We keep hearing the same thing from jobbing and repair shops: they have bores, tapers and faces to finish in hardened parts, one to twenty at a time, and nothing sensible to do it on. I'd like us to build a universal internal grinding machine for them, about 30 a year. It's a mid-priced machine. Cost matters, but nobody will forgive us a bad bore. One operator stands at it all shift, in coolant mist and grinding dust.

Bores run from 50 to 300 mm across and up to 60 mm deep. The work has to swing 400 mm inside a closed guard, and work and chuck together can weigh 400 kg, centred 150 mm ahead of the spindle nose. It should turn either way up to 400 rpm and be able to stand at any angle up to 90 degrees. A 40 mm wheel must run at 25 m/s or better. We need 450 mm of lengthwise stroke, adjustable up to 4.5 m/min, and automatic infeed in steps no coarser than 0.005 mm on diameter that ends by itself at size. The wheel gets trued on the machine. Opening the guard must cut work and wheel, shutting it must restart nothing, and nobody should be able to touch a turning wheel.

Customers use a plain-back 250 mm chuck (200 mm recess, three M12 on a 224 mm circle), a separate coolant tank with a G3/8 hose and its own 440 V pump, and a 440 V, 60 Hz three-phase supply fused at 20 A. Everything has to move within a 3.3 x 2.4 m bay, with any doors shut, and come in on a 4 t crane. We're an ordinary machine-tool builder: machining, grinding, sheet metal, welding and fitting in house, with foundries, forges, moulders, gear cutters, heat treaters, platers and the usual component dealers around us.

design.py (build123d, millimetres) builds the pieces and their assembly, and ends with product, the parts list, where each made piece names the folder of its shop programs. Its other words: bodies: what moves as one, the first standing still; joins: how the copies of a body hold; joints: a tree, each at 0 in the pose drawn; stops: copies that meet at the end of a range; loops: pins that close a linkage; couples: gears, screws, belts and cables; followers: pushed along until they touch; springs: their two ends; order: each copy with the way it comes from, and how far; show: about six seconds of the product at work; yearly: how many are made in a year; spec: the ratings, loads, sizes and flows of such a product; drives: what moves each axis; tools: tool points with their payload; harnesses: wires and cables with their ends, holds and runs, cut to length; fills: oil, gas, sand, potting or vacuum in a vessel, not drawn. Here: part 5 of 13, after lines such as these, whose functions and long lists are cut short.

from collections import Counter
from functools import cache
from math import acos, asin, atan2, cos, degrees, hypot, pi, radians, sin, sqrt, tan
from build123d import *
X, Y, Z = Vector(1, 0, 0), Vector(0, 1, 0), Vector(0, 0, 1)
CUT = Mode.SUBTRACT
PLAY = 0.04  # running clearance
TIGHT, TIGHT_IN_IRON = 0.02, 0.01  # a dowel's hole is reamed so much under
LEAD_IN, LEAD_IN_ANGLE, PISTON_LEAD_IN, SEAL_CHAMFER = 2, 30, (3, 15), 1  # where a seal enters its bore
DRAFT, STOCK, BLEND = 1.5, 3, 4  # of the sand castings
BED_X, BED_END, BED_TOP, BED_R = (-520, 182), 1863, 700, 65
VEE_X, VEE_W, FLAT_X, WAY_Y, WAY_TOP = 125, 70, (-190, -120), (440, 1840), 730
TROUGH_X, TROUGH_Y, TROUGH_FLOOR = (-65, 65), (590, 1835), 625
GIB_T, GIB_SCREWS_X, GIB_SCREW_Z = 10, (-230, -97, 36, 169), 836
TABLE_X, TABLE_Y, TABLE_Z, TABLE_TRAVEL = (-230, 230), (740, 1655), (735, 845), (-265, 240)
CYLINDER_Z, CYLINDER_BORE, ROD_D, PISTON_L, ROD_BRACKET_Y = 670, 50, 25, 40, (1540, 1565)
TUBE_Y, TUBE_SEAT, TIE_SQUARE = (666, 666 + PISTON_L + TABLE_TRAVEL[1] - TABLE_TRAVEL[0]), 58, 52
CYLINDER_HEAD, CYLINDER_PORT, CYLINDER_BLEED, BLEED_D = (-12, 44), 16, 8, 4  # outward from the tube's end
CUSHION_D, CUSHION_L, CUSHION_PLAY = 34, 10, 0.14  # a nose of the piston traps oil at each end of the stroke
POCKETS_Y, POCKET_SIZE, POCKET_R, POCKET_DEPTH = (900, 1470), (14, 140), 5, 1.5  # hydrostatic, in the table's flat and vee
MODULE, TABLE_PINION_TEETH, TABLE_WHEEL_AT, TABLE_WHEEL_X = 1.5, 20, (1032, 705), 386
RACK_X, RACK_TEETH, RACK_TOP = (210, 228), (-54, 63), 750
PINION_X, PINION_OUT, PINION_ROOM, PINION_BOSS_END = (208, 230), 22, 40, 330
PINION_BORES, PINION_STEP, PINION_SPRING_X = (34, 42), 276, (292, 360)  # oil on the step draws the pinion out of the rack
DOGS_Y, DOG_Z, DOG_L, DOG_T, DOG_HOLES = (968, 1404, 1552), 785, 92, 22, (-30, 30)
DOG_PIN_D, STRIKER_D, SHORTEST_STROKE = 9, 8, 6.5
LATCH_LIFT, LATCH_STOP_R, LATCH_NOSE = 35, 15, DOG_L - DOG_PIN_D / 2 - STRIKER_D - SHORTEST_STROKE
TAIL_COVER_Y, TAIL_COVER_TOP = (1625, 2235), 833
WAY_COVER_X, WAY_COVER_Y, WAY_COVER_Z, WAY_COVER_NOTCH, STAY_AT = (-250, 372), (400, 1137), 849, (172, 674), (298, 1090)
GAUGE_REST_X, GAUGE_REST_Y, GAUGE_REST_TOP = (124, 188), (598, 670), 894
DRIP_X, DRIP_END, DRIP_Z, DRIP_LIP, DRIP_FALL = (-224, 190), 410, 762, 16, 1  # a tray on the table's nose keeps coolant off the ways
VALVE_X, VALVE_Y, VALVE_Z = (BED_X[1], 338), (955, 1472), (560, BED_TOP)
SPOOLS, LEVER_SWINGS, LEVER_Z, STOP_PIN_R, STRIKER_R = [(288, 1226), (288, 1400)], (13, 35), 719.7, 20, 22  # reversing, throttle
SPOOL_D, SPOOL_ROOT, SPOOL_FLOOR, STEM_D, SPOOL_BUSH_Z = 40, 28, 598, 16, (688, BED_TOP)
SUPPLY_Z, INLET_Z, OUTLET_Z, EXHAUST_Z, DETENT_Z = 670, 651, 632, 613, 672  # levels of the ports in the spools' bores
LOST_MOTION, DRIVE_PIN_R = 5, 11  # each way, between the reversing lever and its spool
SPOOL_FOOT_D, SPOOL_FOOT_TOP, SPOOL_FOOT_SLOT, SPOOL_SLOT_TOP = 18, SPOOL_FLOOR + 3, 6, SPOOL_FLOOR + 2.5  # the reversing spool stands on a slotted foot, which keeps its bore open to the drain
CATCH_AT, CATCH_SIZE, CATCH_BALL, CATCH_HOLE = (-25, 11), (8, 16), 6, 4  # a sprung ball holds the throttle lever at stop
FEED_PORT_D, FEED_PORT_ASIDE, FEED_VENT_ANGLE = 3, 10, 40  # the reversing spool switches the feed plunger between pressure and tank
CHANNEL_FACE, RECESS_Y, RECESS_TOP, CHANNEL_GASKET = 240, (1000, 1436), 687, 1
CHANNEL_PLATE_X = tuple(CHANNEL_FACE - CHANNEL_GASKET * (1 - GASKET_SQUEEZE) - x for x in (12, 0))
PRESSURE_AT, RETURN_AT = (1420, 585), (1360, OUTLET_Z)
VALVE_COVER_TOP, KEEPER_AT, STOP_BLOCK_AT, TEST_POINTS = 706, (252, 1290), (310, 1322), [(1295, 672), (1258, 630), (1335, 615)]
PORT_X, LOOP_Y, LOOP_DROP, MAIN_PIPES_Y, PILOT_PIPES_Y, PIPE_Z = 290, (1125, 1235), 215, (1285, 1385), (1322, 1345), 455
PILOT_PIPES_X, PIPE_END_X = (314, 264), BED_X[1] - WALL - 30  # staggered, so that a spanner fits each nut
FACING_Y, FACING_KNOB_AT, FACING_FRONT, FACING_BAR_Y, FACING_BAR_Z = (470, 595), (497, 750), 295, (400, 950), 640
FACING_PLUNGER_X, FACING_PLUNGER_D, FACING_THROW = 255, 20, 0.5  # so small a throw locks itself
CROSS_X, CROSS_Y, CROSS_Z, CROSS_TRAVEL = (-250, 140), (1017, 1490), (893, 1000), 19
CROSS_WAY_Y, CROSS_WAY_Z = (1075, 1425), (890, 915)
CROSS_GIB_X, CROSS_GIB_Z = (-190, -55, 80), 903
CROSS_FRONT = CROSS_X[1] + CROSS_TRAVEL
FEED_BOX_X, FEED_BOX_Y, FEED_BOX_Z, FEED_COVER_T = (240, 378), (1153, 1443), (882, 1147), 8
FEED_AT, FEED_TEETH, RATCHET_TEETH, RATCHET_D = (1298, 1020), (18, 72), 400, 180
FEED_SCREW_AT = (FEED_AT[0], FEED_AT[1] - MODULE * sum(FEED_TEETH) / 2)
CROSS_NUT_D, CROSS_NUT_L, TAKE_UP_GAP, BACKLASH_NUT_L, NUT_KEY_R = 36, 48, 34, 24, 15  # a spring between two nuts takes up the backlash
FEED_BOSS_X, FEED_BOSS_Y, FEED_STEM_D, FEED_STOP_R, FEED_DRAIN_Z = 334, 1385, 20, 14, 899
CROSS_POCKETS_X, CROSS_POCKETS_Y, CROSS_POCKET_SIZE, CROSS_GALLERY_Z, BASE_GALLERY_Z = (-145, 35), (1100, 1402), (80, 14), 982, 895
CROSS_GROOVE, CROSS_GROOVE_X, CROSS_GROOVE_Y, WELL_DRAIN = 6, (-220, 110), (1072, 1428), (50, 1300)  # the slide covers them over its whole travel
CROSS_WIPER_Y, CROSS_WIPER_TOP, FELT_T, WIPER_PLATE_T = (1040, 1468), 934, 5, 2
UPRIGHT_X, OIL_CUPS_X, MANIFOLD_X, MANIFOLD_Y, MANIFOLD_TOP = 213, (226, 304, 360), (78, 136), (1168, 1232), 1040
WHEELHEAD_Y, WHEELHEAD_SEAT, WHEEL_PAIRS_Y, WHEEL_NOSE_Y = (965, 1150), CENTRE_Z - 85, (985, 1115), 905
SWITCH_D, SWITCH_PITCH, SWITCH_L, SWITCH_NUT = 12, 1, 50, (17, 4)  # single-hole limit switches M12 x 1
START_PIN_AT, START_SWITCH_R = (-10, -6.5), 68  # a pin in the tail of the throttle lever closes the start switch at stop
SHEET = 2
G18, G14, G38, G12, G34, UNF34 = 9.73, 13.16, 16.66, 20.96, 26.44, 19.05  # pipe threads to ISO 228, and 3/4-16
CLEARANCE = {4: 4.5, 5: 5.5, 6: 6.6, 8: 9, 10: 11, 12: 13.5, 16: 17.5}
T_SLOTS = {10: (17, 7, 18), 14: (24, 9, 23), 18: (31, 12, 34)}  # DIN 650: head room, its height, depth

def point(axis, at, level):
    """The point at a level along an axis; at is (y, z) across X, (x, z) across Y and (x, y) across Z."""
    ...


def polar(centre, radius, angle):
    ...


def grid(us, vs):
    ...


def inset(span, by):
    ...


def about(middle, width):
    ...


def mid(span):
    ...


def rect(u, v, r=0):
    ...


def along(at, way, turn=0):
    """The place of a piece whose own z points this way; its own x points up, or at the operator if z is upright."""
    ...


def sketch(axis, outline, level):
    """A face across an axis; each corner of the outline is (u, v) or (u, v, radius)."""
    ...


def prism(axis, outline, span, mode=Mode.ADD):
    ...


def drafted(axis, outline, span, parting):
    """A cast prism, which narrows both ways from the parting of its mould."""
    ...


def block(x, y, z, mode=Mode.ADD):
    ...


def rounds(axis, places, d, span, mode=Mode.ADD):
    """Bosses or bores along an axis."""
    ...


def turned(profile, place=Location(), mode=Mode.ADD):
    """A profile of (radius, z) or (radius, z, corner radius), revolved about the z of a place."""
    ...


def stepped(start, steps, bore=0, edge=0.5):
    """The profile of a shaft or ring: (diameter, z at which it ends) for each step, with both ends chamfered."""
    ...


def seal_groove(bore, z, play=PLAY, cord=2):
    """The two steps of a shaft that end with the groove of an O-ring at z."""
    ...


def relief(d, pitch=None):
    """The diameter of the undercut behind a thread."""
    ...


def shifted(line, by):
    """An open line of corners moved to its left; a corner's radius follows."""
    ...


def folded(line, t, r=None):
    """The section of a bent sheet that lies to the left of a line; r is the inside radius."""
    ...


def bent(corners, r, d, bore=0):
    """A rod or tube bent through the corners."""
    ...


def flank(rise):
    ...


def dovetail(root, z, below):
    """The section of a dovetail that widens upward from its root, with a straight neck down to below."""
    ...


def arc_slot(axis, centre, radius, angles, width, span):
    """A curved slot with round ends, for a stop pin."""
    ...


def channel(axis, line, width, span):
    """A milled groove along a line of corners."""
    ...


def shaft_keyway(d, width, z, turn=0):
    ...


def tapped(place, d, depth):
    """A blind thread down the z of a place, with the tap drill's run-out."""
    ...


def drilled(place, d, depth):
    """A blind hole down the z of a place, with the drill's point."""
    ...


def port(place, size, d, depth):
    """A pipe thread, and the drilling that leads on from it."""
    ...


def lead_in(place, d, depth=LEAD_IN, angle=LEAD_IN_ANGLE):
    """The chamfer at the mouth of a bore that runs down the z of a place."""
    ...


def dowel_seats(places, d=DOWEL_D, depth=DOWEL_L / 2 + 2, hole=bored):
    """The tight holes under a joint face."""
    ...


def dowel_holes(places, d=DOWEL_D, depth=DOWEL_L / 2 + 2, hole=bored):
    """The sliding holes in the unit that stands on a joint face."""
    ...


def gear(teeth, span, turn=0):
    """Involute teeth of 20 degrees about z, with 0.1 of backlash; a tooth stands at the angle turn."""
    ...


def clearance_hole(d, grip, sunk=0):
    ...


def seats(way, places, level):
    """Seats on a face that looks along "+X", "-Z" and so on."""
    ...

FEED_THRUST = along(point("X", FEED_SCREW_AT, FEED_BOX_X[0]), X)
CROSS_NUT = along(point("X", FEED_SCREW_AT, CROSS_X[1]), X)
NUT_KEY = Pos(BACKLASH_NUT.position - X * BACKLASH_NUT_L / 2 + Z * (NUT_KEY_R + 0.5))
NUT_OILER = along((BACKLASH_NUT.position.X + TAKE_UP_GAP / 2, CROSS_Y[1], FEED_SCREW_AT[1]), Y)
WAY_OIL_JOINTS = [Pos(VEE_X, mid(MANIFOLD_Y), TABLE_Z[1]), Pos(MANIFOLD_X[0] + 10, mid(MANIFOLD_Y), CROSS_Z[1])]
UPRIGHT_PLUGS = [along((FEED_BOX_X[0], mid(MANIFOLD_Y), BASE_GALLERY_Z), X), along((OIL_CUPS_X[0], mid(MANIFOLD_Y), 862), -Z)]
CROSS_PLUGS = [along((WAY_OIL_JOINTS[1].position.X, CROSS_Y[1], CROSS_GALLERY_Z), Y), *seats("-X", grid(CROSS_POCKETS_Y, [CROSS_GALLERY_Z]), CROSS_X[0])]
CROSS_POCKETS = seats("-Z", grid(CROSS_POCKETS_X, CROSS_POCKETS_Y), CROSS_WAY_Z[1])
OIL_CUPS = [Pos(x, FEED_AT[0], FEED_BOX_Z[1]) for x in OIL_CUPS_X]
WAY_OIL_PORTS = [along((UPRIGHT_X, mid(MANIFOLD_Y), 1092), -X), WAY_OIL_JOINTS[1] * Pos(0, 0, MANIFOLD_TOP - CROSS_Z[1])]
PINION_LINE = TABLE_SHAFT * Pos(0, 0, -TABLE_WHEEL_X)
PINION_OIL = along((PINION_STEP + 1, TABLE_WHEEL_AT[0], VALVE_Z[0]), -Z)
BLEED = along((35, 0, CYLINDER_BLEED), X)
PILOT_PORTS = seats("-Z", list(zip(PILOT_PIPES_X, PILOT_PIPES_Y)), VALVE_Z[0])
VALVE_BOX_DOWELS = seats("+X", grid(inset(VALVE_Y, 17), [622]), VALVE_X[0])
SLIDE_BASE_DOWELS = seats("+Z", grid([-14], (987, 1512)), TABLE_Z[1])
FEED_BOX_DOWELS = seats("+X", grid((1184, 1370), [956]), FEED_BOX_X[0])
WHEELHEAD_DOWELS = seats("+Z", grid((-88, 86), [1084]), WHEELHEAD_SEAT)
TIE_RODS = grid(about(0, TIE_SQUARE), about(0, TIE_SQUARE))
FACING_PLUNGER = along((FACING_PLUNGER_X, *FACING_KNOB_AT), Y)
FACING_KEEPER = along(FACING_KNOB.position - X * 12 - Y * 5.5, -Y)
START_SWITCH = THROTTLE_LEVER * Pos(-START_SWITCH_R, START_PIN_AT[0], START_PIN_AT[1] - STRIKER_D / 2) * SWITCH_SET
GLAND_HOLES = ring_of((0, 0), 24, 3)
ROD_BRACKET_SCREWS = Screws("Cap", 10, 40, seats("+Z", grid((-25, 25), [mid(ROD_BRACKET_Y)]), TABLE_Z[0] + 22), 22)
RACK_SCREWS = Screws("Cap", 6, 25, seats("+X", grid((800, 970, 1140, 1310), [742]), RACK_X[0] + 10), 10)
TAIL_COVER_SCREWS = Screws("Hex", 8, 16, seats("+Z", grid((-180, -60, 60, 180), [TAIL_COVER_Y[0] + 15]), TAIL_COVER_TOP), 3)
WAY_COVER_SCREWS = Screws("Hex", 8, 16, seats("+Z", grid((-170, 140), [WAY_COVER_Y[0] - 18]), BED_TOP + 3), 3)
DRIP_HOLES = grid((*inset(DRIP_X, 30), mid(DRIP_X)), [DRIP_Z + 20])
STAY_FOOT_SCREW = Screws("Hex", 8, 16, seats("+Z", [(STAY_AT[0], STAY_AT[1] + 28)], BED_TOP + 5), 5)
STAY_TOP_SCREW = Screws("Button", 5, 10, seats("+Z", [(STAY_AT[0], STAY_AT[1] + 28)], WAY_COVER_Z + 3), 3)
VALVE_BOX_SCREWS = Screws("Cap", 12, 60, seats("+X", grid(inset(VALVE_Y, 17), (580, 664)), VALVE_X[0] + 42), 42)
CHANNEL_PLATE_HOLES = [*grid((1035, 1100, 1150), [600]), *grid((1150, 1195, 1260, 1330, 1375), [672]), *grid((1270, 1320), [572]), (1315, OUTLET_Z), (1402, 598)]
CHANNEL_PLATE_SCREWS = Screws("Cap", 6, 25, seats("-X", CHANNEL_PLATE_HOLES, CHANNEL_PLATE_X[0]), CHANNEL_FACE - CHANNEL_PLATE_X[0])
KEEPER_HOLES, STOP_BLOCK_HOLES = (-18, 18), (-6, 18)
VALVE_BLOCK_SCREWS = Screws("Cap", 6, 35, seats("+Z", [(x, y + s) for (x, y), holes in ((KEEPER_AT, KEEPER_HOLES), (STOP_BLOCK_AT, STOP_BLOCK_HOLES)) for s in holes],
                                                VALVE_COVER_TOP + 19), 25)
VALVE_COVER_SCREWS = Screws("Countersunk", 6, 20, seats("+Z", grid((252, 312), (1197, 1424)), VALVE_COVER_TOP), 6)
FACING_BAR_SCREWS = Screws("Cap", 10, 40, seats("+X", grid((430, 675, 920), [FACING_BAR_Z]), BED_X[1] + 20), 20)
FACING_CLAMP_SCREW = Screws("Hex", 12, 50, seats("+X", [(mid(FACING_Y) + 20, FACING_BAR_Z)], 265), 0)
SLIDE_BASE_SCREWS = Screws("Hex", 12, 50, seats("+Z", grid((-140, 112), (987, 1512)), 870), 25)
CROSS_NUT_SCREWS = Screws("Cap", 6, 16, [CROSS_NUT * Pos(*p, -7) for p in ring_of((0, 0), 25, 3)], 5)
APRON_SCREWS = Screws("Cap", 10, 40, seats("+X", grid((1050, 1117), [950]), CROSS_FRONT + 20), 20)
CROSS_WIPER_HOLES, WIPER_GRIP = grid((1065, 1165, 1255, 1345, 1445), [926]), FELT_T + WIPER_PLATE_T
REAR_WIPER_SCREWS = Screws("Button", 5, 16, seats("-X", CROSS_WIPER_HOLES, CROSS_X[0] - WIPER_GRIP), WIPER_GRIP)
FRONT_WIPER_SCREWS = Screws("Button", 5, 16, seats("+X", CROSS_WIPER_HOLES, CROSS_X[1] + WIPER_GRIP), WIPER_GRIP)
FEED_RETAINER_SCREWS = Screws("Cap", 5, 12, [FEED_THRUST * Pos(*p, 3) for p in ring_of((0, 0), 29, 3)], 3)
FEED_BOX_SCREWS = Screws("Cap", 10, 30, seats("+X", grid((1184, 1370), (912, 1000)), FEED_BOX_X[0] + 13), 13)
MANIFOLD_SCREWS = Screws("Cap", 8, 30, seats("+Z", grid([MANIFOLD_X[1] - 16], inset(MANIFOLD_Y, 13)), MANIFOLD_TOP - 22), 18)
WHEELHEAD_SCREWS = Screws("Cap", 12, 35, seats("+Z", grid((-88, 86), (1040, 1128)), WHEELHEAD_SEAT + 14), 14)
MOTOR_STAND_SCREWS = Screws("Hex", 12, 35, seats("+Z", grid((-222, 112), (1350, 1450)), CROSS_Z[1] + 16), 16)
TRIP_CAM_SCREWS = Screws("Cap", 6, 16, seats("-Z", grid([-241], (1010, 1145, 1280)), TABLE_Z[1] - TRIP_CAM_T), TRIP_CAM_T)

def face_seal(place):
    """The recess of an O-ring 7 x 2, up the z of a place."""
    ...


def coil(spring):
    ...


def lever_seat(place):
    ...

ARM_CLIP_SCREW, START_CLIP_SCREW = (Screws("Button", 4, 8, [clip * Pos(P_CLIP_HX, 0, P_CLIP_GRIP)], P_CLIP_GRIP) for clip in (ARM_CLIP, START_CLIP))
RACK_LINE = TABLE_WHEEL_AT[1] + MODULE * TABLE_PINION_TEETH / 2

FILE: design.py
def make_rack():
    pitch, tip, root = pi * MODULE, RACK_LINE - MODULE, RACK_LINE + 1.25 * MODULE
    wide, narrow = (pitch / 4 + 0.05 + rise * MODULE * tan(radians(20)) for rise in (1, -1.25))
    gaps = [TABLE_WHEEL_AT[0] + k * pitch for k in range(*RACK_TEETH)]
    teeth = [p for y in gaps for p in ((y - wide, tip), (y - narrow, root), (y + narrow, root), (y + wide, tip))]
    y0, y1 = gaps[0] - pitch / 2, gaps[-1] + pitch / 2
    with BuildPart() as rack:
        prism("X", [(y0, RACK_TOP), (y0, tip), *teeth, (y1, tip), (y1, RACK_TOP)], RACK_X)
        RACK_SCREWS.clear(8)
    return rack.part


PINION_SEALS_X = (249, 284)


def make_table_pinion():
    (journal, piston), end = PINION_BORES, TABLE_WHEEL_X + 37
    with BuildPart() as pinion:
        turned(stepped(PINION_X[1] - 1, [(25, 244), *seal_groove(journal, PINION_SEALS_X[0]), (journal - PLAY, PINION_STEP), (piston - 4, PINION_STEP + 2),
                                         *seal_groove(piston, PINION_SEALS_X[1]), (piston - PLAY, PINION_SPRING_X[0]), (22 - PLAY, TABLE_WHEEL_X), (16, end)]))
        gear(TABLE_PINION_TEETH, PINION_X)
        shaft_keyway(16, 5, TABLE_WHEEL_X + 18)
        tapped(Pos(0, 0, end), 8, 17)
    return pinion.part


def make_pinion_bush():
    start = PINION_SPRING_X[0] + PINION_OUT
    with BuildPart() as bush:
        turned(stepped(start, [(48, PINION_BOSS_END - 3), (relief(48, 1.5), PINION_BOSS_END), (54, TABLE_WHEEL_X - 0.5)], 22, 1))
        rounds("Z", [(0, 0)], 32, (start, PINION_SPRING_X[1]), CUT)
        rounds("X", [(0, PINION_BOSS_END + 15)], 6, (0, 27), CUT)  # vents the spring's room and takes a hook spanner
    return bush.part


PINION_SPRING = {"wire": 3, "outer": 30, "active_coils": 8, "free_length": 88, "fitted_length": PINION_SPRING_X[1] - PINION_SPRING_X[0]}


def make_pinion_spring():
    with BuildPart() as spring:  # 105 N in mesh; 4.6 bar hold the pinion out
        coil(PINION_SPRING)
    return spring.part


TUBE_SEALS_Y, TUBE_SHOULDERS, PISTON_Y = inset(TUBE_Y, 6), inset(TUBE_Y, 14), TUBE_Y[0] - TABLE_TRAVEL[0]
ROD_SHOULDER, ROD_THREAD = PISTON_Y + PISTON_L + CUSHION_L - ROD_BRACKET_Y[0], 28
PISTON_THREAD, PISTON_LOCK = Pos(0, 0, PISTON_L + CUSHION_L), along((8, 0, PISTON_L - 9), X)
ROD_CHROME, ROD_SEAL_D = 0.02, 33
ROD_GROUND = ROD_D - PLAY - 2 * ROD_CHROME


def make_cylinder_tube():
    y0, y1 = TUBE_Y
    with BuildPart() as tube:
        turned(stepped(y0, [*seal_groove(TUBE_SEAT, TUBE_SEALS_Y[0]), (TUBE_SEAT - PLAY, TUBE_SHOULDERS[0]), (CYLINDER_BORE + 10, TUBE_SHOULDERS[1]),
                            *seal_groove(TUBE_SEAT, TUBE_SEALS_Y[1]), (TUBE_SEAT - PLAY, y1)], CYLINDER_BORE, 1))
        lead_in(Pos(0, 0, y1), CYLINDER_BORE, *PISTON_LEAD_IN)
    return tube.part


def cylinder_head():
    """A block on two feet that takes an end of the tube, with its port underneath; x is up."""
    sole = TROUGH_FLOOR - CYLINDER_Z
    half = [(sole, 60), (sole + 12, 60), (sole + 12, 35), (35, 35, 3)]
    prism("Z", half + [(p[0], -p[1], *p[2:]) for p in half[::-1]], CYLINDER_HEAD)
    rounds("Z", [(0, 0)], TUBE_SEAT, (CYLINDER_HEAD[0], 0), CUT)
    lead_in(along((0, 0, CYLINDER_HEAD[0]), -Z), TUBE_SEAT)
    rounds("Z", [(0, 0)], CUSHION_D, (0, CYLINDER_PORT + 6), CUT)
    drilled(along((CYLINDER_BORE / 2 - 2, 0, 0), -Z), BLEED_D, CYLINDER_BLEED + 3)  # air bleeds from the crown of the bore through a restrictor
    tapped(BLEED, 6, 9)
    port(along((sole, 0, CYLINDER_PORT), -X), G38, 10, 34)
    rounds("X", grid((-48, 48), [CYLINDER_PORT]), CLEARANCE[10], (sole, sole + 12), CUT)


def make_cylinder_cap():
    with BuildPart() as cap:
        cylinder_head()
        rounds("Z", TIE_RODS, CLEARANCE[8], CYLINDER_HEAD, CUT)
    return cap.part


def make_cylinder_head():
    inner, outer = CYLINDER_HEAD
    with BuildPart() as head:
        cylinder_head()
        rounds("Z", [(0, 0)], ROD_D, CYLINDER_HEAD, CUT)
        rounds("Z", [(0, 0)], ROD_SEAL_D, (outer - 5.5, outer), CUT)  # seat of the rod seal
        for place in seats("-Z", TIE_RODS, inner):
            tapped(place, 8, 18)
        for place in seats("+Z", GLAND_HOLES, outer):
            tapped(place, 5, 11)
    return head.part


def make_rod_seal():
    with BuildPart() as seal:
        turned([(12.5, 0), (16.5, 0), (16.7, -5), (15.3, -5), (14.5, -2), (13.7, -5), (12.3, -5)])
    return seal.part


def make_gland_plate():
    with BuildPart() as plate:
        turned(rect((ROD_D / 2 + 0.5, 32), (0, 3)))
        rounds("Z", GLAND_HOLES, CLEARANCE[5], (0, 3), CUT)
    return plate.part


def make_piston():
    nose = CUSHION_D - CUSHION_PLAY
    with BuildPart() as piston:  # a set screw locks it on the rod
        turned(stepped(-CUSHION_L, [(nose, 0), *seal_groove(CYLINDER_BORE, PISTON_L / 2, 0.06, 3), (CYLINDER_BORE - 0.06, PISTON_L), (nose, PISTON_L + CUSHION_L)], edge=1))
        tapped(PISTON_THREAD, 16, ROD_THREAD + 3)
        rounds("X", [(0, PISTON_LOCK.position.Z)], 6, (0, CYLINDER_BORE / 2), CUT)
    return piston.part


def make_piston_rod():
    with BuildPart() as rod:
        turned(stepped(ROD_SHOULDER - ROD_THREAD, [(16, ROD_SHOULDER - 4), (relief(16), ROD_SHOULDER), (ROD_GROUND, 0), (16, 44)], edge=1.5))
    return rod.part


def make_rod_bracket():
    with BuildPart() as bracket:
        prism("Y", [(-40, TABLE_Z[0]), (-40, 700), (-22, CYLINDER_Z - 24, 10), (22, CYLINDER_Z - 24, 10), (40, 700), (40, TABLE_Z[0])], ROD_BRACKET_Y)
        rounds("Y", [(0, CYLINDER_Z)], CLEARANCE[16], ROD_BRACKET_Y, CUT)
        ROD_BRACKET_SCREWS.tap()
    return bracket.part


def dog_block(pin):
    prism("Z", rect((-21, 21), about(0, DOG_L), 3), (0, DOG_T))
    with Locations(*[(0, y, 13) for y in DOG_HOLES]):
        clearance_hole(8, 13, 9)
    rounds("Z", [(0, 0)], pin, (0, DOG_T), CUT)


def make_dog():
    with BuildPart() as dog:
        dog_block(8)
    return dog.part


def make_latch_dog():
    with BuildPart() as dog:
        dog_block(6)
        rounds("Z", [(0, LATCH_STOP_R)], 6 - TIGHT, (0, DOG_T), CUT)
    return dog.part


def make_dog_latch():
    with BuildPart() as latch:  # its nose throws the reversing lever; lifted, it lets the table run out, and its ramp rides back over the striker
        prism("Z", [(-9, 24, 6), (-9, -LATCH_NOSE, 2), (11, -LATCH_NOSE, 2), (11, -14, 12), (18, 0, 8), (18, 24, 8)], (0.1, 5.1))
        prism("Z", [(-9, -LATCH_NOSE, 2), (11, -LATCH_NOSE, 2), (11, 30 - LATCH_NOSE, 1), (-9, 8 - LATCH_NOSE, 4)], (5.1, 22))
        rounds("Z", [(0, 0)], 8, (0, 6), CUT)
        arc_slot("Z", (0, 0), LATCH_STOP_R, (90 - LATCH_LIFT, 90), 6.2, (0, 6))
    return latch.part


def make_latch_pin():
    with BuildPart() as pin:
        turned(stepped(-14, [(6.03, 0), (8 - PLAY, 5.3), (13, 8.3)]))
    return pin.part


def make_dog_pin():
    with BuildPart() as pin:
        turned(stepped(-14, [(8.03, 0), (DOG_PIN_D, 22), (12, 30)]))
    return pin.part


def make_dog_nut():
    room, high, deep = T_SLOTS[10]
    with BuildPart() as nut:  # a long nut for T-slot 10
        block(about(0, room - 2), (-42, 42), (1 - deep, high - deep))
        block(about(0, 9.7), (-42, 42), (high - deep, -4))
        rounds("Z", grid([0], DOG_HOLES), 8, (-deep, 0), CUT)
    return nut.part


def make_tail_cover():
    (x0, x1), (y0, y1), top = TABLE_X, TAIL_COVER_Y, TAIL_COVER_TOP
    with BuildPart() as cover:
        prism("Y", folded([(x1, TABLE_Z[0]), (x1, top), (x0, top), (x0, TABLE_Z[0])], 3), (y0, y1 - 8))
        prism("X", folded([(y1, TABLE_Z[0]), (y1, top), (y1 - 20, top)], 3), inset(TABLE_X, 7))
        TAIL_COVER_SCREWS.clear()
    return cover.part


def make_way_cover():
    (x0, x1), (y0, y1), (notch_x, notch_y), z, leg = WAY_COVER_X, WAY_COVER_Y, WAY_COVER_NOTCH, WAY_COVER_Z, inset(DRIP_X, -32)
    with BuildPart() as cover:
        prism("Z", [(x0, y0 + 9, 5), (x1, y0 + 9, 5), (x1, y1, 5), (notch_x, y1, 5), (notch_x, notch_y, 40), (x0, notch_y, 5)], (z, z + 3))

        # its leg has a window for the drip tray, and a flange at each side
        prism("X", folded([(y0 - 32, BED_TOP), (y0 + 3, BED_TOP), (y0 + 3, z), (y0 + 30, z)], 3), inset(leg, 12))
        prism("Z", folded([(leg[0], y0 + 28), (leg[0], y0), (leg[1], y0), (leg[1], y0 + 28)], 3), inset((BED_TOP, z), 16))
        prism("Y", rect(inset(DRIP_X, -5), about(DRIP_Z, 2 * DRIP_LIP + 18), 4), (y0, y0 + 3), CUT)
        WAY_COVER_SCREWS.clear()
        STAY_TOP_SCREW.clear()
    return cover.part


def make_drip_tray():
    (x0, x1), y0, y1, z = DRIP_X, DRIP_END, TABLE_Y[0], DRIP_Z
    with BuildPart() as tray:  # it falls toward its rear edge, which hangs over the gutter
        prism("Y", folded([(x0, z - DRIP_LIP), (x0, z), (x1, z), (x1, z + DRIP_LIP)], SHEET), inset((y0, y1), 6))
        prism("X", folded([(y0, z + DRIP_LIP), (y0, z), (y1, z), (y1, z + 2 * DRIP_LIP)], SHEET), inset(DRIP_X, 6))
        rounds("Y", DRIP_HOLES, CLEARANCE[8], (y1 - SHEET, y1), CUT)
    return tray.part


def make_gauge_rest():
    with BuildPart() as rest:  # takes the magnetic foot of a test indicator
        prism("Z", rect(GAUGE_REST_X, GAUGE_REST_Y, 3), (WAY_COVER_Z + 3, GAUGE_REST_TOP))
        chamfer(rest.edges().group_by(Axis.Z)[-1], 1.5)
    return rest.part


def make_cover_stay():
    x, y = STAY_AT
    with BuildPart() as stay:
        prism("X", folded([(y + 42, WAY_COVER_Z), (y, WAY_COVER_Z), (y, BED_TOP), (y + 42, BED_TOP)], 5), about(x, 26))
        STAY_FOOT_SCREW.clear()
        STAY_TOP_SCREW.tap(through=5)
    return stay.part


# Valve box and facing stop

# Oil goes from the pump through the throttle spool to the reversing spool, on to one end of the cylinder, and from the other end back
# through both to the tank. Channels in the back of the box, under a plate, join the drillings. Each is (width, line)
REVERSING_Y, THROTTLE_Y = (y for _, y in SPOOLS)
ROD_SIDE = [(REVERSING_Y + 12, OUTLET_Z), (MAIN_PIPES_Y[0], OUTLET_Z)]
CAP_SIDE, FEED_RETURN = [(REVERSING_Y - 12, OUTLET_Z), (MAIN_PIPES_Y[1], 585)], (PILOT_PIPES_Y[1], OUTLET_Z)
LOOP_Z, CHANNEL_DEPTH, TEST_SEAT = 579, 8, (15, 3)
CHANNELS = {
    "supply": (10, [PRESSURE_AT, (PRESSURE_AT[0], SUPPLY_Z), (THROTTLE_Y, SUPPLY_Z)]),
    "inlet": (10, [(THROTTLE_Y, INLET_Z), (REVERSING_Y, INLET_Z)]),
    "inlet test": (8, [(TEST_POINTS[0][0], INLET_Z), TEST_POINTS[0]]),
    "rod side": (10, ROD_SIDE),
    "cap side": (10, [CAP_SIDE[0], (1195, OUTLET_Z), (1195, 594), (1336, 594), (1345, 585), CAP_SIDE[1]]),
    "exhaust": (10, [(REVERSING_Y, EXHAUST_Z), (THROTTLE_Y, EXHAUST_Z)]),
    "return": (10, [(THROTTLE_Y, OUTLET_Z), FEED_RETURN]),
    "to the loop": (6, [(REVERSING_Y, INLET_Z), (1176, INLET_Z), (1176, LOOP_Z), (LOOP_Y[1], LOOP_Z)]),
    "to the pinion": (6, [(LOOP_Y[0], LOOP_Z), (TABLE_WHEEL_AT[0], LOOP_Z)]),
}
RECESS = rect(RECESS_Y, (VALVE_Z[0] - 20, RECESS_TOP), 12)
DETENT = along((SPOOLS[0][0] - SPOOL_D / 2 - 0.2, REVERSING_Y, DETENT_Z), X)
CATCH = Pos(*SPOOLS[1], VALVE_COVER_TOP) * Pos(*CATCH_AT)
CATCH_DROP = (CATCH_BALL - sqrt(CATCH_BALL ** 2 - CATCH_HOLE ** 2)) / 2
SPOOL_DRAIN = along((SPOOLS[0][0] - SPOOL_ROOT / 2, VALVE_Y[1], SPOOL_FLOOR + 1), Y)  # under both spools: their ends are open to the tank
FEED_GALLERY, FEED_JET_SEAT = along((PILOT_PIPES_X[0], VALVE_Y[1], OUTLET_Z), Y), 32
CAM_R, DETENT_BALL, DETENT_STROKE, DETENT_PRESSED = 19.7, 10, 3.5, 3
VALVE_SEAL_BORES = [*[(mouth, SPOOL_D) for mouth in seats("+Z", SPOOLS, VALVE_Z[1])],
                    *zip([PINION_LINE * Pos(0, 0, x) for x in (PINION_STEP, PINION_BOSS_END - 20)], PINION_BORES)]


def valve_box_casting():
    (x0, x1), (y0, y1) = VALVE_X, VALVE_Y
    with BuildPart() as box:
        block(VALVE_X, VALVE_Y, VALVE_Z)
        fillet(box.edges().group_by(Axis.X)[-1], 14)
        prism("Z", rect((300, x1 + 30), (y0 - 30, 1085), 14), VALVE_Z, CUT)  # set back behind the handwheel
        turned([(0, CHANNEL_FACE), (38, CHANNEL_FACE), (38, PINION_BOSS_END, 8), (0, PINION_BOSS_END)], PINION_LINE)
        prism("X", RECESS, (x0, CHANNEL_FACE), CUT)
        block((x0 + 42, x1), (y1 - 32, y1), (646, VALVE_Z[1]), CUT)
    return box.part


def make_valve_box():
    (x0, x1), (z0, z1), spools_x = VALVE_X, VALVE_Z, SPOOLS[0][0]
    journal, piston = PINION_BORES
    with BuildPart() as box:
        add(valve_box_casting())
        turned(stepped(x0 - 1, [(PINION_ROOM, CHANNEL_FACE), (journal, PINION_STEP), (piston, PINION_BOSS_END - 20), (46.5, PINION_BOSS_END - 17),
                                (48, PINION_BOSS_END + 1)]), PINION_LINE, CUT)
        rounds("Z", SPOOLS, SPOOL_D, (SPOOL_FLOOR, z1), CUT)
        for mouth, d in VALVE_SEAL_BORES:
            lead_in(mouth, d, SEAL_CHAMFER, 45)
        for width, line in CHANNELS.values():
            channel("X", line, width, (CHANNEL_FACE, CHANNEL_FACE + CHANNEL_DEPTH))
        rounds("X", grid([THROTTLE_Y], (SUPPLY_Z, INLET_Z, OUTLET_Z, EXHAUST_Z)) + grid([REVERSING_Y], (INLET_Z, EXHAUST_Z)), 9.5, (CHANNEL_FACE, spools_x), CUT)
        rounds("X", [ROD_SIDE[0], CAP_SIDE[0]], 8, (CHANNEL_FACE, spools_x), CUT)
        for x, (y, z), size, d in (*[(PORT_X, side[1], G38, 9.5) for side in (ROD_SIDE, CAP_SIDE)], (PILOT_PIPES_X[1], FEED_RETURN, G14, 5),
                                   *[(PORT_X, (y, LOOP_Z), G38, 5) for y in LOOP_Y]):
            port(along((x, y, z0), -Z), size, d + 1, z - z0 + 5)
            drilled(along((CHANNEL_FACE, y, z), -X), d, x - CHANNEL_FACE)

        # the feed's port in the reversing spool's bore is drilled through the rod side's; a gallery leads from it to the jet and the first pilot pipe
        drilled(along((spools_x, REVERSING_Y + FEED_PORT_ASIDE, OUTLET_Z), -X), FEED_PORT_D, PILOT_PIPES_X[0] - spools_x)
        port(FEED_GALLERY, G18, 6, VALVE_Y[1] - REVERSING_Y - FEED_PORT_ASIDE + 3)
        port(PILOT_PORTS[0], G14, 5, OUTLET_Z - z0)
        tapped(PILOT_PORTS[0], 6, FEED_JET_SEAT)

        port(SPOOL_DRAIN, G18, 8, VALVE_Y[1] - REVERSING_Y)
        port(PINION_OIL, G18, 6, TABLE_WHEEL_AT[1] - piston / 2 + 1 - z0)
        drilled(along((CHANNEL_FACE, TABLE_WHEEL_AT[0], LOOP_Z), -X), 5, PINION_OIL.position.X - CHANNEL_FACE)
        rounds("X", [(REVERSING_Y, DETENT_Z)], 16, (CHANNEL_FACE, spools_x), CUT)
        rounds("X", TEST_POINTS, TEST_SEAT[0], (x1 - TEST_SEAT[1], x1), CUT)
        for place, end in zip(seats("+X", TEST_POINTS, x1 - TEST_SEAT[1]), (CHANNEL_FACE + 5, PILOT_PIPES_X[0], CHANNEL_FACE + 5)):  # inlet, feed, exhaust
            port(place, G18, 6, place.position.X - end)
        rounds("Z", [tuple(START_SWITCH.position)], SWITCH_D, (RECESS_TOP, z1), CUT)
        dowel_holes(VALVE_BOX_DOWELS)
        tapped(Pos(280, 1270, z1), 10, 17)  # for an eye bolt
        VALVE_BOX_SCREWS.clear(120)
        for screws in (VALVE_BLOCK_SCREWS, VALVE_COVER_SCREWS, CHANNEL_PLATE_SCREWS, STAY_FOOT_SCREW):
            screws.tap()
    return box.part


def channel_lid(x, ports):
    prism("X", rect((RECESS_Y[0] + 15, RECESS_Y[1] - 1), (VALVE_Z[0] + 1, RECESS_TOP - 1), 12), x)
    rounds("X", [PRESSURE_AT, RETURN_AT], ports, x, CUT)
    rounds("X", CHANNEL_PLATE_HOLES, CLEARANCE[6], x, CUT)


def make_channel_plate():
    with BuildPart() as plate:
        channel_lid(CHANNEL_PLATE_X, G38)
        START_CLIP_SCREW.tap()
    return plate.part


def make_channel_gasket():
    with BuildPart() as gasket:
        channel_lid((CHANNEL_FACE - CHANNEL_GASKET, CHANNEL_FACE), 12)
    return gasket.part


def make_valve_cover():
    z = (VALVE_Z[1], VALVE_COVER_TOP)
    with BuildPart() as cover:
        prism("Z", rect((236, 326), (1183, 1438), 5), z)
        rounds("Z", SPOOLS, STEM_D + 1, z, CUT)
        for at, swing in zip(SPOOLS, LEVER_SWINGS):
            arc_slot("Z", at, STOP_PIN_R, about(180, 2 * swing), 6.2, z)
        rounds("Z", [tuple(CATCH.position)], CATCH_HOLE, z, CUT)
        VALVE_BLOCK_SCREWS.clear()
        VALVE_COVER_SCREWS.clear()
    return cover.part


def valve_block(holes):
    prism("Z", rect((-13, 13), (-30, 30), 2), (0, 26))
    with Locations(*[(0, y, 19) for y in holes]):
        clearance_hole(6, 19, 7)


def make_valve_block():
    with BuildPart() as keeper:
        valve_block(KEEPER_HOLES)
    return keeper.part


LEVER_STOP = along((0, -30, 13), -Y)


def make_stop_block():
    with BuildPart() as holder:
        valve_block(STOP_BLOCK_HOLES)
        drilled(LEVER_STOP, 8, 14)
    return holder.part


def make_lever_stop():
    with BuildPart() as pin:  # takes the blow of the reversing lever as it snaps over
        turned(stepped(-12, [(8.03, 0), (13, 35), (18, 42.5)], edge=1))
    return pin.part


def make_spool_bush():
    with BuildPart() as bush:
        turned(stepped(SPOOL_BUSH_Z[0], [*seal_groove(SPOOL_D, mid(SPOOL_BUSH_Z)), (SPOOL_D - PLAY, SPOOL_BUSH_Z[1])], STEM_D))
    return bush.part


LAND, LEVER_HALF = SPOOL_D - 0.03, 13
STEM = [(22, SPOOL_BUSH_Z[0]), *seal_groove(STEM_D, mid(SPOOL_BUSH_Z)), (STEM_D - PLAY, LEVER_Z - LEVER_HALF), (14.03, LEVER_Z + LEVER_HALF)]  # its end is pressed into the lever block
STEM_FOOT, CAM_FLATS = DETENT_Z - 8, about(180, 74)
THROTTLE_SLOTS, NOTCH_FLOOR = (145, 205, 222, 125), 16.8
FEED_VENT = Rot(0, 0, FEED_VENT_ANGLE) * along((SPOOL_D / 2, 0, OUTLET_Z), X)


def ring_groove(z):
    return [(LAND, z - 5), (SPOOL_ROOT, z + 5)]


def flute(angle, width, z, floor=SPOOL_ROOT / 2, r=0):
    """A slot or flat along a spool."""
    extrude(Rot(0, 0, angle) * sketch("X", rect(about(0, width), z, r), floor), amount=SPOOL_D / 2, dir=polar((0, 0), 1, angle), mode=CUT)


def make_reversing_spool():
    top = STEM_FOOT - 0.2
    with BuildPart() as valve:  # narrow slots bring oil from the upper groove, wide ones lead it to the lower; opposite pairs balance it
        turned(stepped(SPOOL_FLOOR + 0.1, [(SPOOL_FOOT_D, SPOOL_FOOT_TOP), *ring_groove(EXHAUST_Z), *ring_groove(INLET_Z), (LAND, top)], 6))
        block(about(0, SPOOL_D), about(0, SPOOL_FOOT_SLOT), (SPOOL_FLOOR, SPOOL_SLOT_TOP), CUT)
        for angle in (0, 180):
            flute(angle, 15.8, (OUTLET_Z - 9, INLET_Z + 4), r=4)
            flute(angle + 90, 23.8, (EXHAUST_Z - 4, OUTLET_Z + 9), r=4)
        drilled(FEED_VENT, FEED_PORT_D, SPOOL_D / 2)  # lets the feed plunger's oil out through the bore
        arc_slot("Z", (0, 0), DRIVE_PIN_R, about(0, 2 * LOST_MOTION), 6.1, (top - 6, top))
    return valve.part


def make_reversing_stem():
    with BuildPart() as stem:  # the detent climbs its ridge while the spool still stands, then snaps both across
        turned(stepped(STEM_FOOT, [(2 * CAM_R, DETENT_Z + 8), (SPOOL_D - PLAY, SPOOL_BUSH_Z[0] - 1), *STEM]))
        for angle in CAM_FLATS:
            flute(angle, SPOOL_D, (STEM_FOOT, DETENT_Z + 8), 15.9)
        drilled(along((DRIVE_PIN_R, 0, STEM_FOOT), -Z), 6 - TIGHT, 13)
    return stem.part


def make_throttle_spool():
    (supply, unloading, bypass, metering), vent = THROTTLE_SLOTS, SPOOL_BUSH_Z[0] - 3
    with BuildPart() as valve:  # in the middle it shuts the supply and unloads the cylinder, turned left it meters the exhaust, turned right it frees the table for the handwheel
        turned(stepped(SPOOL_FLOOR + 0.5, [*ring_groove(OUTLET_Z), *ring_groove(SUPPLY_Z), (LAND, vent - 3), *STEM]))
        flute(supply, 10, (INLET_Z - 5, SUPPLY_Z + 4), r=4)  # lets the supply in
        flute(unloading, 10, (OUTLET_Z - 4, INLET_Z + 5), r=4)  # opens the inlet to the tank
        flute(bypass, 10, (SPOOL_FLOOR - 5, OUTLET_Z + 4), r=4)  # opens the exhaust to the tank
        flute(metering, 7, (EXHAUST_Z - 4, OUTLET_Z + 4), r=3)  # leads the metered oil away
        flute(metering, SPOOL_D, about(EXHAUST_Z, 2), NOTCH_FLOOR)  # the metering notch
        drilled(along((0, 0, SPOOL_FLOOR), -Z), 8, vent - SPOOL_FLOOR + 1)
        rounds("X", [(0, vent)], 3, (0, SPOOL_D), CUT)
    return valve.part


def make_detent():
    r = DETENT_BALL / 2
    with BuildPart() as body:
        turned([(0, -24), (7, -24), (8, -23), (8, -1), (7, 0), (r + 0.02, 0), (r + 0.02, -15), (0, -15)])
        block((-8, 8), (-1.25, 1.25), (-24, -21.5), CUT)
    return body.part


def make_detent_ball():
    with BuildPart() as ball:
        with Locations((0, 0, DETENT_STROKE - DETENT_PRESSED - DETENT_BALL / 2)):
            Sphere(DETENT_BALL / 2)
    return ball.part


def make_throttle_catch():
    d, length = CATCH_SIZE
    with BuildPart() as body:
        turned(stepped(0, [(d, length)], edge=0.4))
        rounds("Z", [(0, 0)], CATCH_BALL + PLAY, (0, length - 3), CUT)
    return body.part


def make_catch_ball():
    with BuildPart() as ball:
        with Locations((0, 0, CATCH_BALL / 2 - CATCH_DROP)):
            Sphere(CATCH_BALL / 2)
    return ball.part


def make_lever_block():
    with BuildPart() as lever:
        prism("Z", rect((-32, 28), (-18, 18), 2), (-LEVER_HALF, LEVER_HALF))
        prism("Z", rect(about(-STRIKER_R, 20), (-12, 12), 2), (LEVER_HALF, 38))  # the finger, which carries the pin that the dogs throw
        rounds("Z", [(0, 0)], 14, (-LEVER_HALF, LEVER_HALF), CUT)
        drilled(along((-STOP_PIN_R, 0, -LEVER_HALF), -Z), 6 - TIGHT, 12)
        drilled(along((*CATCH_AT, -LEVER_HALF), -Z), CATCH_SIZE[0] - TIGHT, CATCH_SIZE[1] + 1)
        drilled(Pos(-STRIKER_R, 0, 38), STRIKER_D - TIGHT, 20)
        drilled(along(point("X", START_PIN_AT, -32), -X), STRIKER_D - TIGHT, 12)
        lever_seat(along((28, 0, 0), X))
    return lever.part


def make_hose_loop():
    span = LOOP_Y[1] - LOOP_Y[0]
    with BuildPart() as hose:
        bent([(0, 0, -50), (0, 0, -LOOP_DROP), (0, span, -LOOP_DROP), (0, span, -50)], span / 2, 19, 10)
        for y in (0, span):
            turned(stepped(-75, [(23, -34), (17, -30), (25, -14), (20, -9), (26, 0), (G38, 12)], 9), Pos(0, y, 0))
    return hose.part


PILOT_REACH = PIPE_END_X - PILOT_PIPES_X[0]

def valve_pipe_path(reach):
    """From under the valve box through the wall of the base."""
    return [(0, 0, -10), (0, 0, PIPE_Z - VALVE_Z[0]), (reach, 0, PIPE_Z - VALVE_Z[0])]


MAIN_PIPE, PILOT_PIPE = (valve_pipe_path(PIPE_END_X - PORT_X), 37.5, 15, 12), (valve_pipe_path(PILOT_REACH), 25, 10, 8)


def make_main_pipe():
    with BuildPart() as pipe:
        bent(*MAIN_PIPE)
    return pipe.part


def make_pilot_pipe():
    with BuildPart() as pipe:
        bent(*PILOT_PIPE)
    return pipe.part


FACING_WAY_X, FACING_WAY_HALF, FACING_BACK = (BED_X[1], BED_X[1] + 33), 50, BED_X[1] + 4


def facing_section(depth, play=0):
    """The dovetail of the facing bar, to a depth under its face."""
    x, half = FACING_WAY_X[1] + play, FACING_WAY_HALF + 2 * play
    return [(x - depth, FACING_BAR_Z - half + flank(depth)), (x, FACING_BAR_Z - half), (x, FACING_BAR_Z + half), (x - depth, FACING_BAR_Z + half - flank(depth))]


FACING_DOVETAIL, FACING_GROOVE = facing_section(19), facing_section(18, 0.1)


def make_facing_bar():
    (neck, low), *_, (_, high) = FACING_DOVETAIL
    with BuildPart() as bar:
        prism("Y", FACING_DOVETAIL, FACING_BAR_Y)
        block((FACING_WAY_X[0], neck), FACING_BAR_Y, (low, high))
        block(FACING_WAY_X, FACING_BAR_Y, about(FACING_BAR_Z, 2 * FACING_WAY_HALF - 2), Mode.INTERSECT)
        FACING_BAR_SCREWS.clear(14)
    return bar.part


def facing_stop_casting():
    back, front = FACING_BACK - STOCK - 1, FACING_FRONT + STOCK + 1
    with BuildPart() as stop:
        drafted("Y", [(back, 571, 5), (259, 571, 12), (259, 700, 10), (front, 712, 6), (front, 791, 8), (237, 791, 5), (237, 711, 5), (back, 711, 5)], FACING_Y, mid(FACING_Y))
    return stop.part


def make_facing_stop():
    with BuildPart() as stop:
        add(facing_stop_casting())
        block((FACING_BACK, FACING_FRONT), FACING_Y, (500, 800), Mode.INTERSECT)
        prism("Y", [(FACING_BACK, FACING_GROOVE[0][1]), *FACING_GROOVE, (FACING_BACK, FACING_GROOVE[-1][1])], FACING_Y, CUT)
        drilled(FACING_PLUNGER * Pos(0, 0, FACING_Y[1] - FACING_KNOB_AT[0]), FACING_PLUNGER_D, 113)
        rounds("X", [FACING_KNOB_AT], 16, (FACING_PLUNGER_X, FACING_FRONT), CUT)
        turned(rect((0, (6 - TIGHT_IN_IRON) / 2), (0, 30)), FACING_KEEPER, CUT)
        FACING_CLAMP_SCREW.tap(through=50)
    return stop.part


def make_facing_knob():
    end = FACING_PLUNGER_X + 11 - FACING_FRONT
    with BuildPart() as knob:  # a pin off its centre lets the plunger, and the table that presses on it, creep toward the work
        turned(stepped(end, [(16 - PLAY, -15.1), (10.6, -8.9), (16 - PLAY, 0.1), (34, 20), (70, 62), (50, 100)], edge=1))
        drilled(along((FACING_THROW, 0, end), -Z), 6 - TIGHT, 11)
    return knob.part


def make_facing_plunger():
    out = FACING_Y[1] - FACING_KNOB_AT[0] + 3
    with BuildPart() as plunger:  # the first dog runs against its head
        turned(stepped(-11, [(FACING_PLUNGER_D - PLAY, -3.03), (8, 3.03), (FACING_PLUNGER_D - PLAY, out), (46, out + 10)], edge=1))
    return plunger.part


# Wheel slide and feed box

CROSS_WAY = dovetail((CROSS_WAY_Y[0] - PLAY, CROSS_WAY_Y[1] + GIB_T + 1), CROSS_WAY_Z, 880)
SLIDE_BASE_FOOT, SLIDE_BASE_FLOOR, UPRIGHT_Y, UPRIGHT_LEDGE = 870, 866, (1165, 1420), 910
CROSS_GROOVES = [*[grid(CROSS_GROOVE_X, [y]) for y in (*CROSS_GROOVE_Y, mid(CROSS_GROOVE_Y))], *[grid([x], CROSS_GROOVE_Y) for x in (*CROSS_GROOVE_X, mid(CROSS_GROOVE_X))]]


def slide_base_casting():
    with BuildPart() as base:
        prism("Z", rect(CROSS_X, (965, 1532), 10), (TABLE_Z[1], SLIDE_BASE_FOOT))
        block(CROSS_X, CROSS_Y, (SLIDE_BASE_FOOT, CROSS_WAY_Z[0]))
        prism("X", dovetail(CROSS_WAY_Y, CROSS_WAY_Z, SLIDE_BASE_FOOT), CROSS_X)
        prism("Z", rect(inset(CROSS_X, 30), inset(CROSS_WAY_Y, 60), 20), (SLIDE_BASE_FLOOR, CROSS_WAY_Z[1]), CUT)
        prism("Y", [(CROSS_X[1], 862), (FEED_BOX_X[0], 862), (FEED_BOX_X[0], FEED_BOX_Z[1]), (152, FEED_BOX_Z[1], 5), (152, 1126, 3), (UPRIGHT_X, 1126, 22), (UPRIGHT_X, 1015, 10),
                    (CROSS_FRONT, 1015, 10), (CROSS_FRONT, UPRIGHT_LEDGE), (CROSS_X[1], UPRIGHT_LEDGE)], UPRIGHT_Y)  # upright for the feed box
        block((CROSS_FRONT, CROSS_FRONT + 14), UPRIGHT_Y, (UPRIGHT_LEDGE, CROSS_WIPER_TOP + 4), CUT)  # room for the front wiper
    return base.part


def make_slide_base():
    inlet, outlet = WAY_OIL_JOINTS[0], WAY_OIL_PORTS[0]
    with BuildPart() as base:
        add(slide_base_casting())
        turned([(0, 0), (23.5, 0), (23.5, -33), (19, -33), (19, -90), (0, -90)], FEED_THRUST, CUT)  # seat of two 7204
        tapped(OIL_CUPS[0], 8, 10)
        rounds("Z", [(OIL_CUPS_X[0], FEED_AT[0])], 5, (FEED_SCREW_AT[1], FEED_BOX_Z[1]), CUT)  # oil way to the bearings

        # way oil: up from the table, forward, and up the upright to the slide's hose
        face_seal(inlet)
        drilled(inlet * Rot(180, 0, 0), 6, BASE_GALLERY_Z - TABLE_Z[1])
        port(UPRIGHT_PLUGS[0], G18, 8, FEED_BOX_X[0] - VEE_X + 5)
        port(UPRIGHT_PLUGS[1], G18, 6, outlet.position.Z - UPRIGHT_PLUGS[1].position.Z)
        tapped(outlet, 10, 10)

        # grooves round the pockets lead the way oil into the well; with what leaks in the feed box, it drains through the table
        for line in CROSS_GROOVES:
            channel("Z", line, CROSS_GROOVE, (CROSS_WAY_Z[1] - CROSS_GROOVE, CROSS_WAY_Z[1]))
        rounds("X", [(FEED_AT[0], FEED_DRAIN_Z)], 9, (CROSS_X[1] - 30, FEED_BOX_X[0]), CUT)
        rounds("Z", [WELL_DRAIN], 10, (TABLE_Z[1], SLIDE_BASE_FLOOR), CUT)
        rounds("Z", [(50, mid(CROSS_WAY_Y))], 12, (TABLE_Z[1], SLIDE_BASE_FLOOR), CUT)  # for an eye bolt
        dowel_holes(SLIDE_BASE_DOWELS, depth=SLIDE_BASE_FOOT - TABLE_Z[1])
        dowel_seats(FEED_BOX_DOWELS)
        SLIDE_BASE_SCREWS.clear()
        FEED_RETAINER_SCREWS.tap()
        FEED_BOX_SCREWS.tap()
        TRIP_CAM_SCREWS.tap()
    return base.part


def wheel_slide_casting():
    x0, (z0, z1) = CROSS_X[0], CROSS_Z
    with BuildPart() as slide:
        block(CROSS_X, (WHEELHEAD_Y[1], CROSS_Y[1]), CROSS_Z)
        prism("Y", [(x0, z0), (CROSS_FRONT, z0), (CROSS_FRONT, 985), (108, 985, 12), (108, WHEELHEAD_SEAT), (x0, WHEELHEAD_SEAT, 10)], (CROSS_Y[0], WHEELHEAD_Y[1]))
        prism("X", CROSS_WAY, (x0, CROSS_FRONT), CUT)
        block((CROSS_X[1], CROSS_FRONT), (CROSS_WIPER_Y[0] - 2, WHEELHEAD_Y[1]), (z0, CROSS_WIPER_TOP + 2), CUT)  # room for the front wiper
        for x, y in (((-220, 70), (1135, 1260)), ((-220, -20), (1285, 1368))):  # cored from below
            prism("Z", rect(x, y, 15), (CROSS_WAY_Z[1], z1 - 20), CUT)
    return slide.part


def make_wheel_slide():
    across, *lengthwise = CROSS_PLUGS
    r, floor = CROSS_NUT_D / 2, -CROSS_NUT_L - TAKE_UP_GAP - BACKLASH_NUT_L - 2
    end = floor - 2 * CROSS_TRAVEL
    with BuildPart() as slide:
        add(wheel_slide_casting())
        turned([(0, 0), (32.5, 0), (32.5, -12), (r, -12), (r, floor), (15, floor), (15, end), (0, end)], CROSS_NUT, CUT)
        rounds("Z", [tuple(NUT_KEY.position)], 6 - TIGHT_IN_IRON, (FEED_SCREW_AT[1], CROSS_Z[1]), CUT)  # a pin keys the backlash nut
        tapped(NUT_OILER, 8, 8)  # a nipple oils both nuts
        drilled(NUT_OILER, 6, CROSS_Y[1] - FEED_SCREW_AT[0])
        rounds("Y", grid(CROSS_GIB_X, [CROSS_GIB_Z]), 10, (CROSS_WAY_Y[1], CROSS_Y[1]), CUT)

        # way oil: down from the manifold, across, along each way, and through a restrictor into each pocket; it flushes the ways
        drilled(WAY_OIL_JOINTS[1], 5, CROSS_Z[1] - CROSS_GALLERY_Z)
        port(across, G18, 7, CROSS_Y[1] - CROSS_POCKETS_Y[0] + 6)
        for place in lengthwise:
            port(place, G18, 6, across.position.X - CROSS_X[0])
        with BuildSketch(*CROSS_POCKETS) as pockets:
            RectangleRounded(*CROSS_POCKET_SIZE, POCKET_R)
        extrude(pockets.sketch, amount=-POCKET_DEPTH, mode=CUT)
        for place in CROSS_POCKETS:
            tapped(place, 6, 12)
            drilled(place, 4, CROSS_GALLERY_Z - CROSS_WAY_Z[1])

        tapped(Pos(-55, 1272, CROSS_Z[1]), 12, 22)  # for an eye bolt
        dowel_seats(WHEELHEAD_DOWELS)
        for screws in (CROSS_NUT_SCREWS, APRON_SCREWS, MANIFOLD_SCREWS, WHEELHEAD_SCREWS, MOTOR_STAND_SCREWS, REAR_WIPER_SCREWS, FRONT_WIPER_SCREWS):
            screws.tap()
    return slide.part


CROSS_GIB_SEAT_Y = CROSS_WAY_Y[1] + 14
CROSS_GIB_FACE = [(CROSS_WAY_Y[1] + PLAY + flank(z - CROSS_WAY_Z[0]), z) for z in inset(CROSS_WAY_Z, 0.5)]
CROSS_GIB, CROSS_GIB_ENDS = CROSS_GIB_FACE + [(y + GIB_T, z) for y, z in CROSS_GIB_FACE[::-1]], inset(CROSS_X, 10)


def make_wheel_gib():
    with BuildPart() as gib:
        prism("X", CROSS_GIB, CROSS_GIB_ENDS)
        rounds("Y", grid(CROSS_GIB_X, [CROSS_GIB_Z]), 10.2, (CROSS_GIB_SEAT_Y, CROSS_GIB_SEAT_Y + 20), CUT)
    return gib.part


def cross_wiper(gap, thick):
    """A strip across the wheel slide's end, which follows the top and the flanks of the dovetail at a gap."""
    prism("X", rect(CROSS_WIPER_Y, (CROSS_Z[0], CROSS_WIPER_TOP), 3), (0, thick))
    prism("X", shifted(dovetail(CROSS_WAY_Y, CROSS_WAY_Z, 0)[2:], -gap), (0, thick), CUT)
    rounds("X", CROSS_WIPER_HOLES, CLEARANCE[5], (0, thick), CUT)


def make_slide_wiper():
    with BuildPart() as felt:
        cross_wiper(0, FELT_T)
    return felt.part


def make_slide_wiper_plate():
    with BuildPart() as plate:
        cross_wiper(1.5, WIPER_PLATE_T)
    return plate.part


APRON_Y, APRON_HOLES = (CROSS_Y[0], WHEELHEAD_Y[1]), grid((1050, 1075), [915])


def apron_core():
    with BuildPart() as core:
        prism("Z", rect((CROSS_FRONT + 22, 297), inset(APRON_Y, 14), 12), (760, 970))
        fillet(core.edges().group_by(Axis.Z)[-1], 6)
    return core.part


def apron_casting():
    back = CROSS_FRONT - STOCK - 2
    with BuildPart() as apron:
        drafted("Y", [(back, 862), (312, 867, 5), (312, 986, 5), (299, 999, 5), (262, 999, 5), (255, 986, 4), (back, 986)], APRON_Y, mid(APRON_Y))
        add(apron_core(), mode=CUT)
    return apron.part


def make_slide_apron():
    with BuildPart() as apron:
        add(apron_casting())
        split(bisect_by=Plane.YZ.offset(CROSS_FRONT))
        APRON_SCREWS.clear(140)
        rounds("X", APRON_HOLES, 8, (295, 315), CUT)
    return apron.part
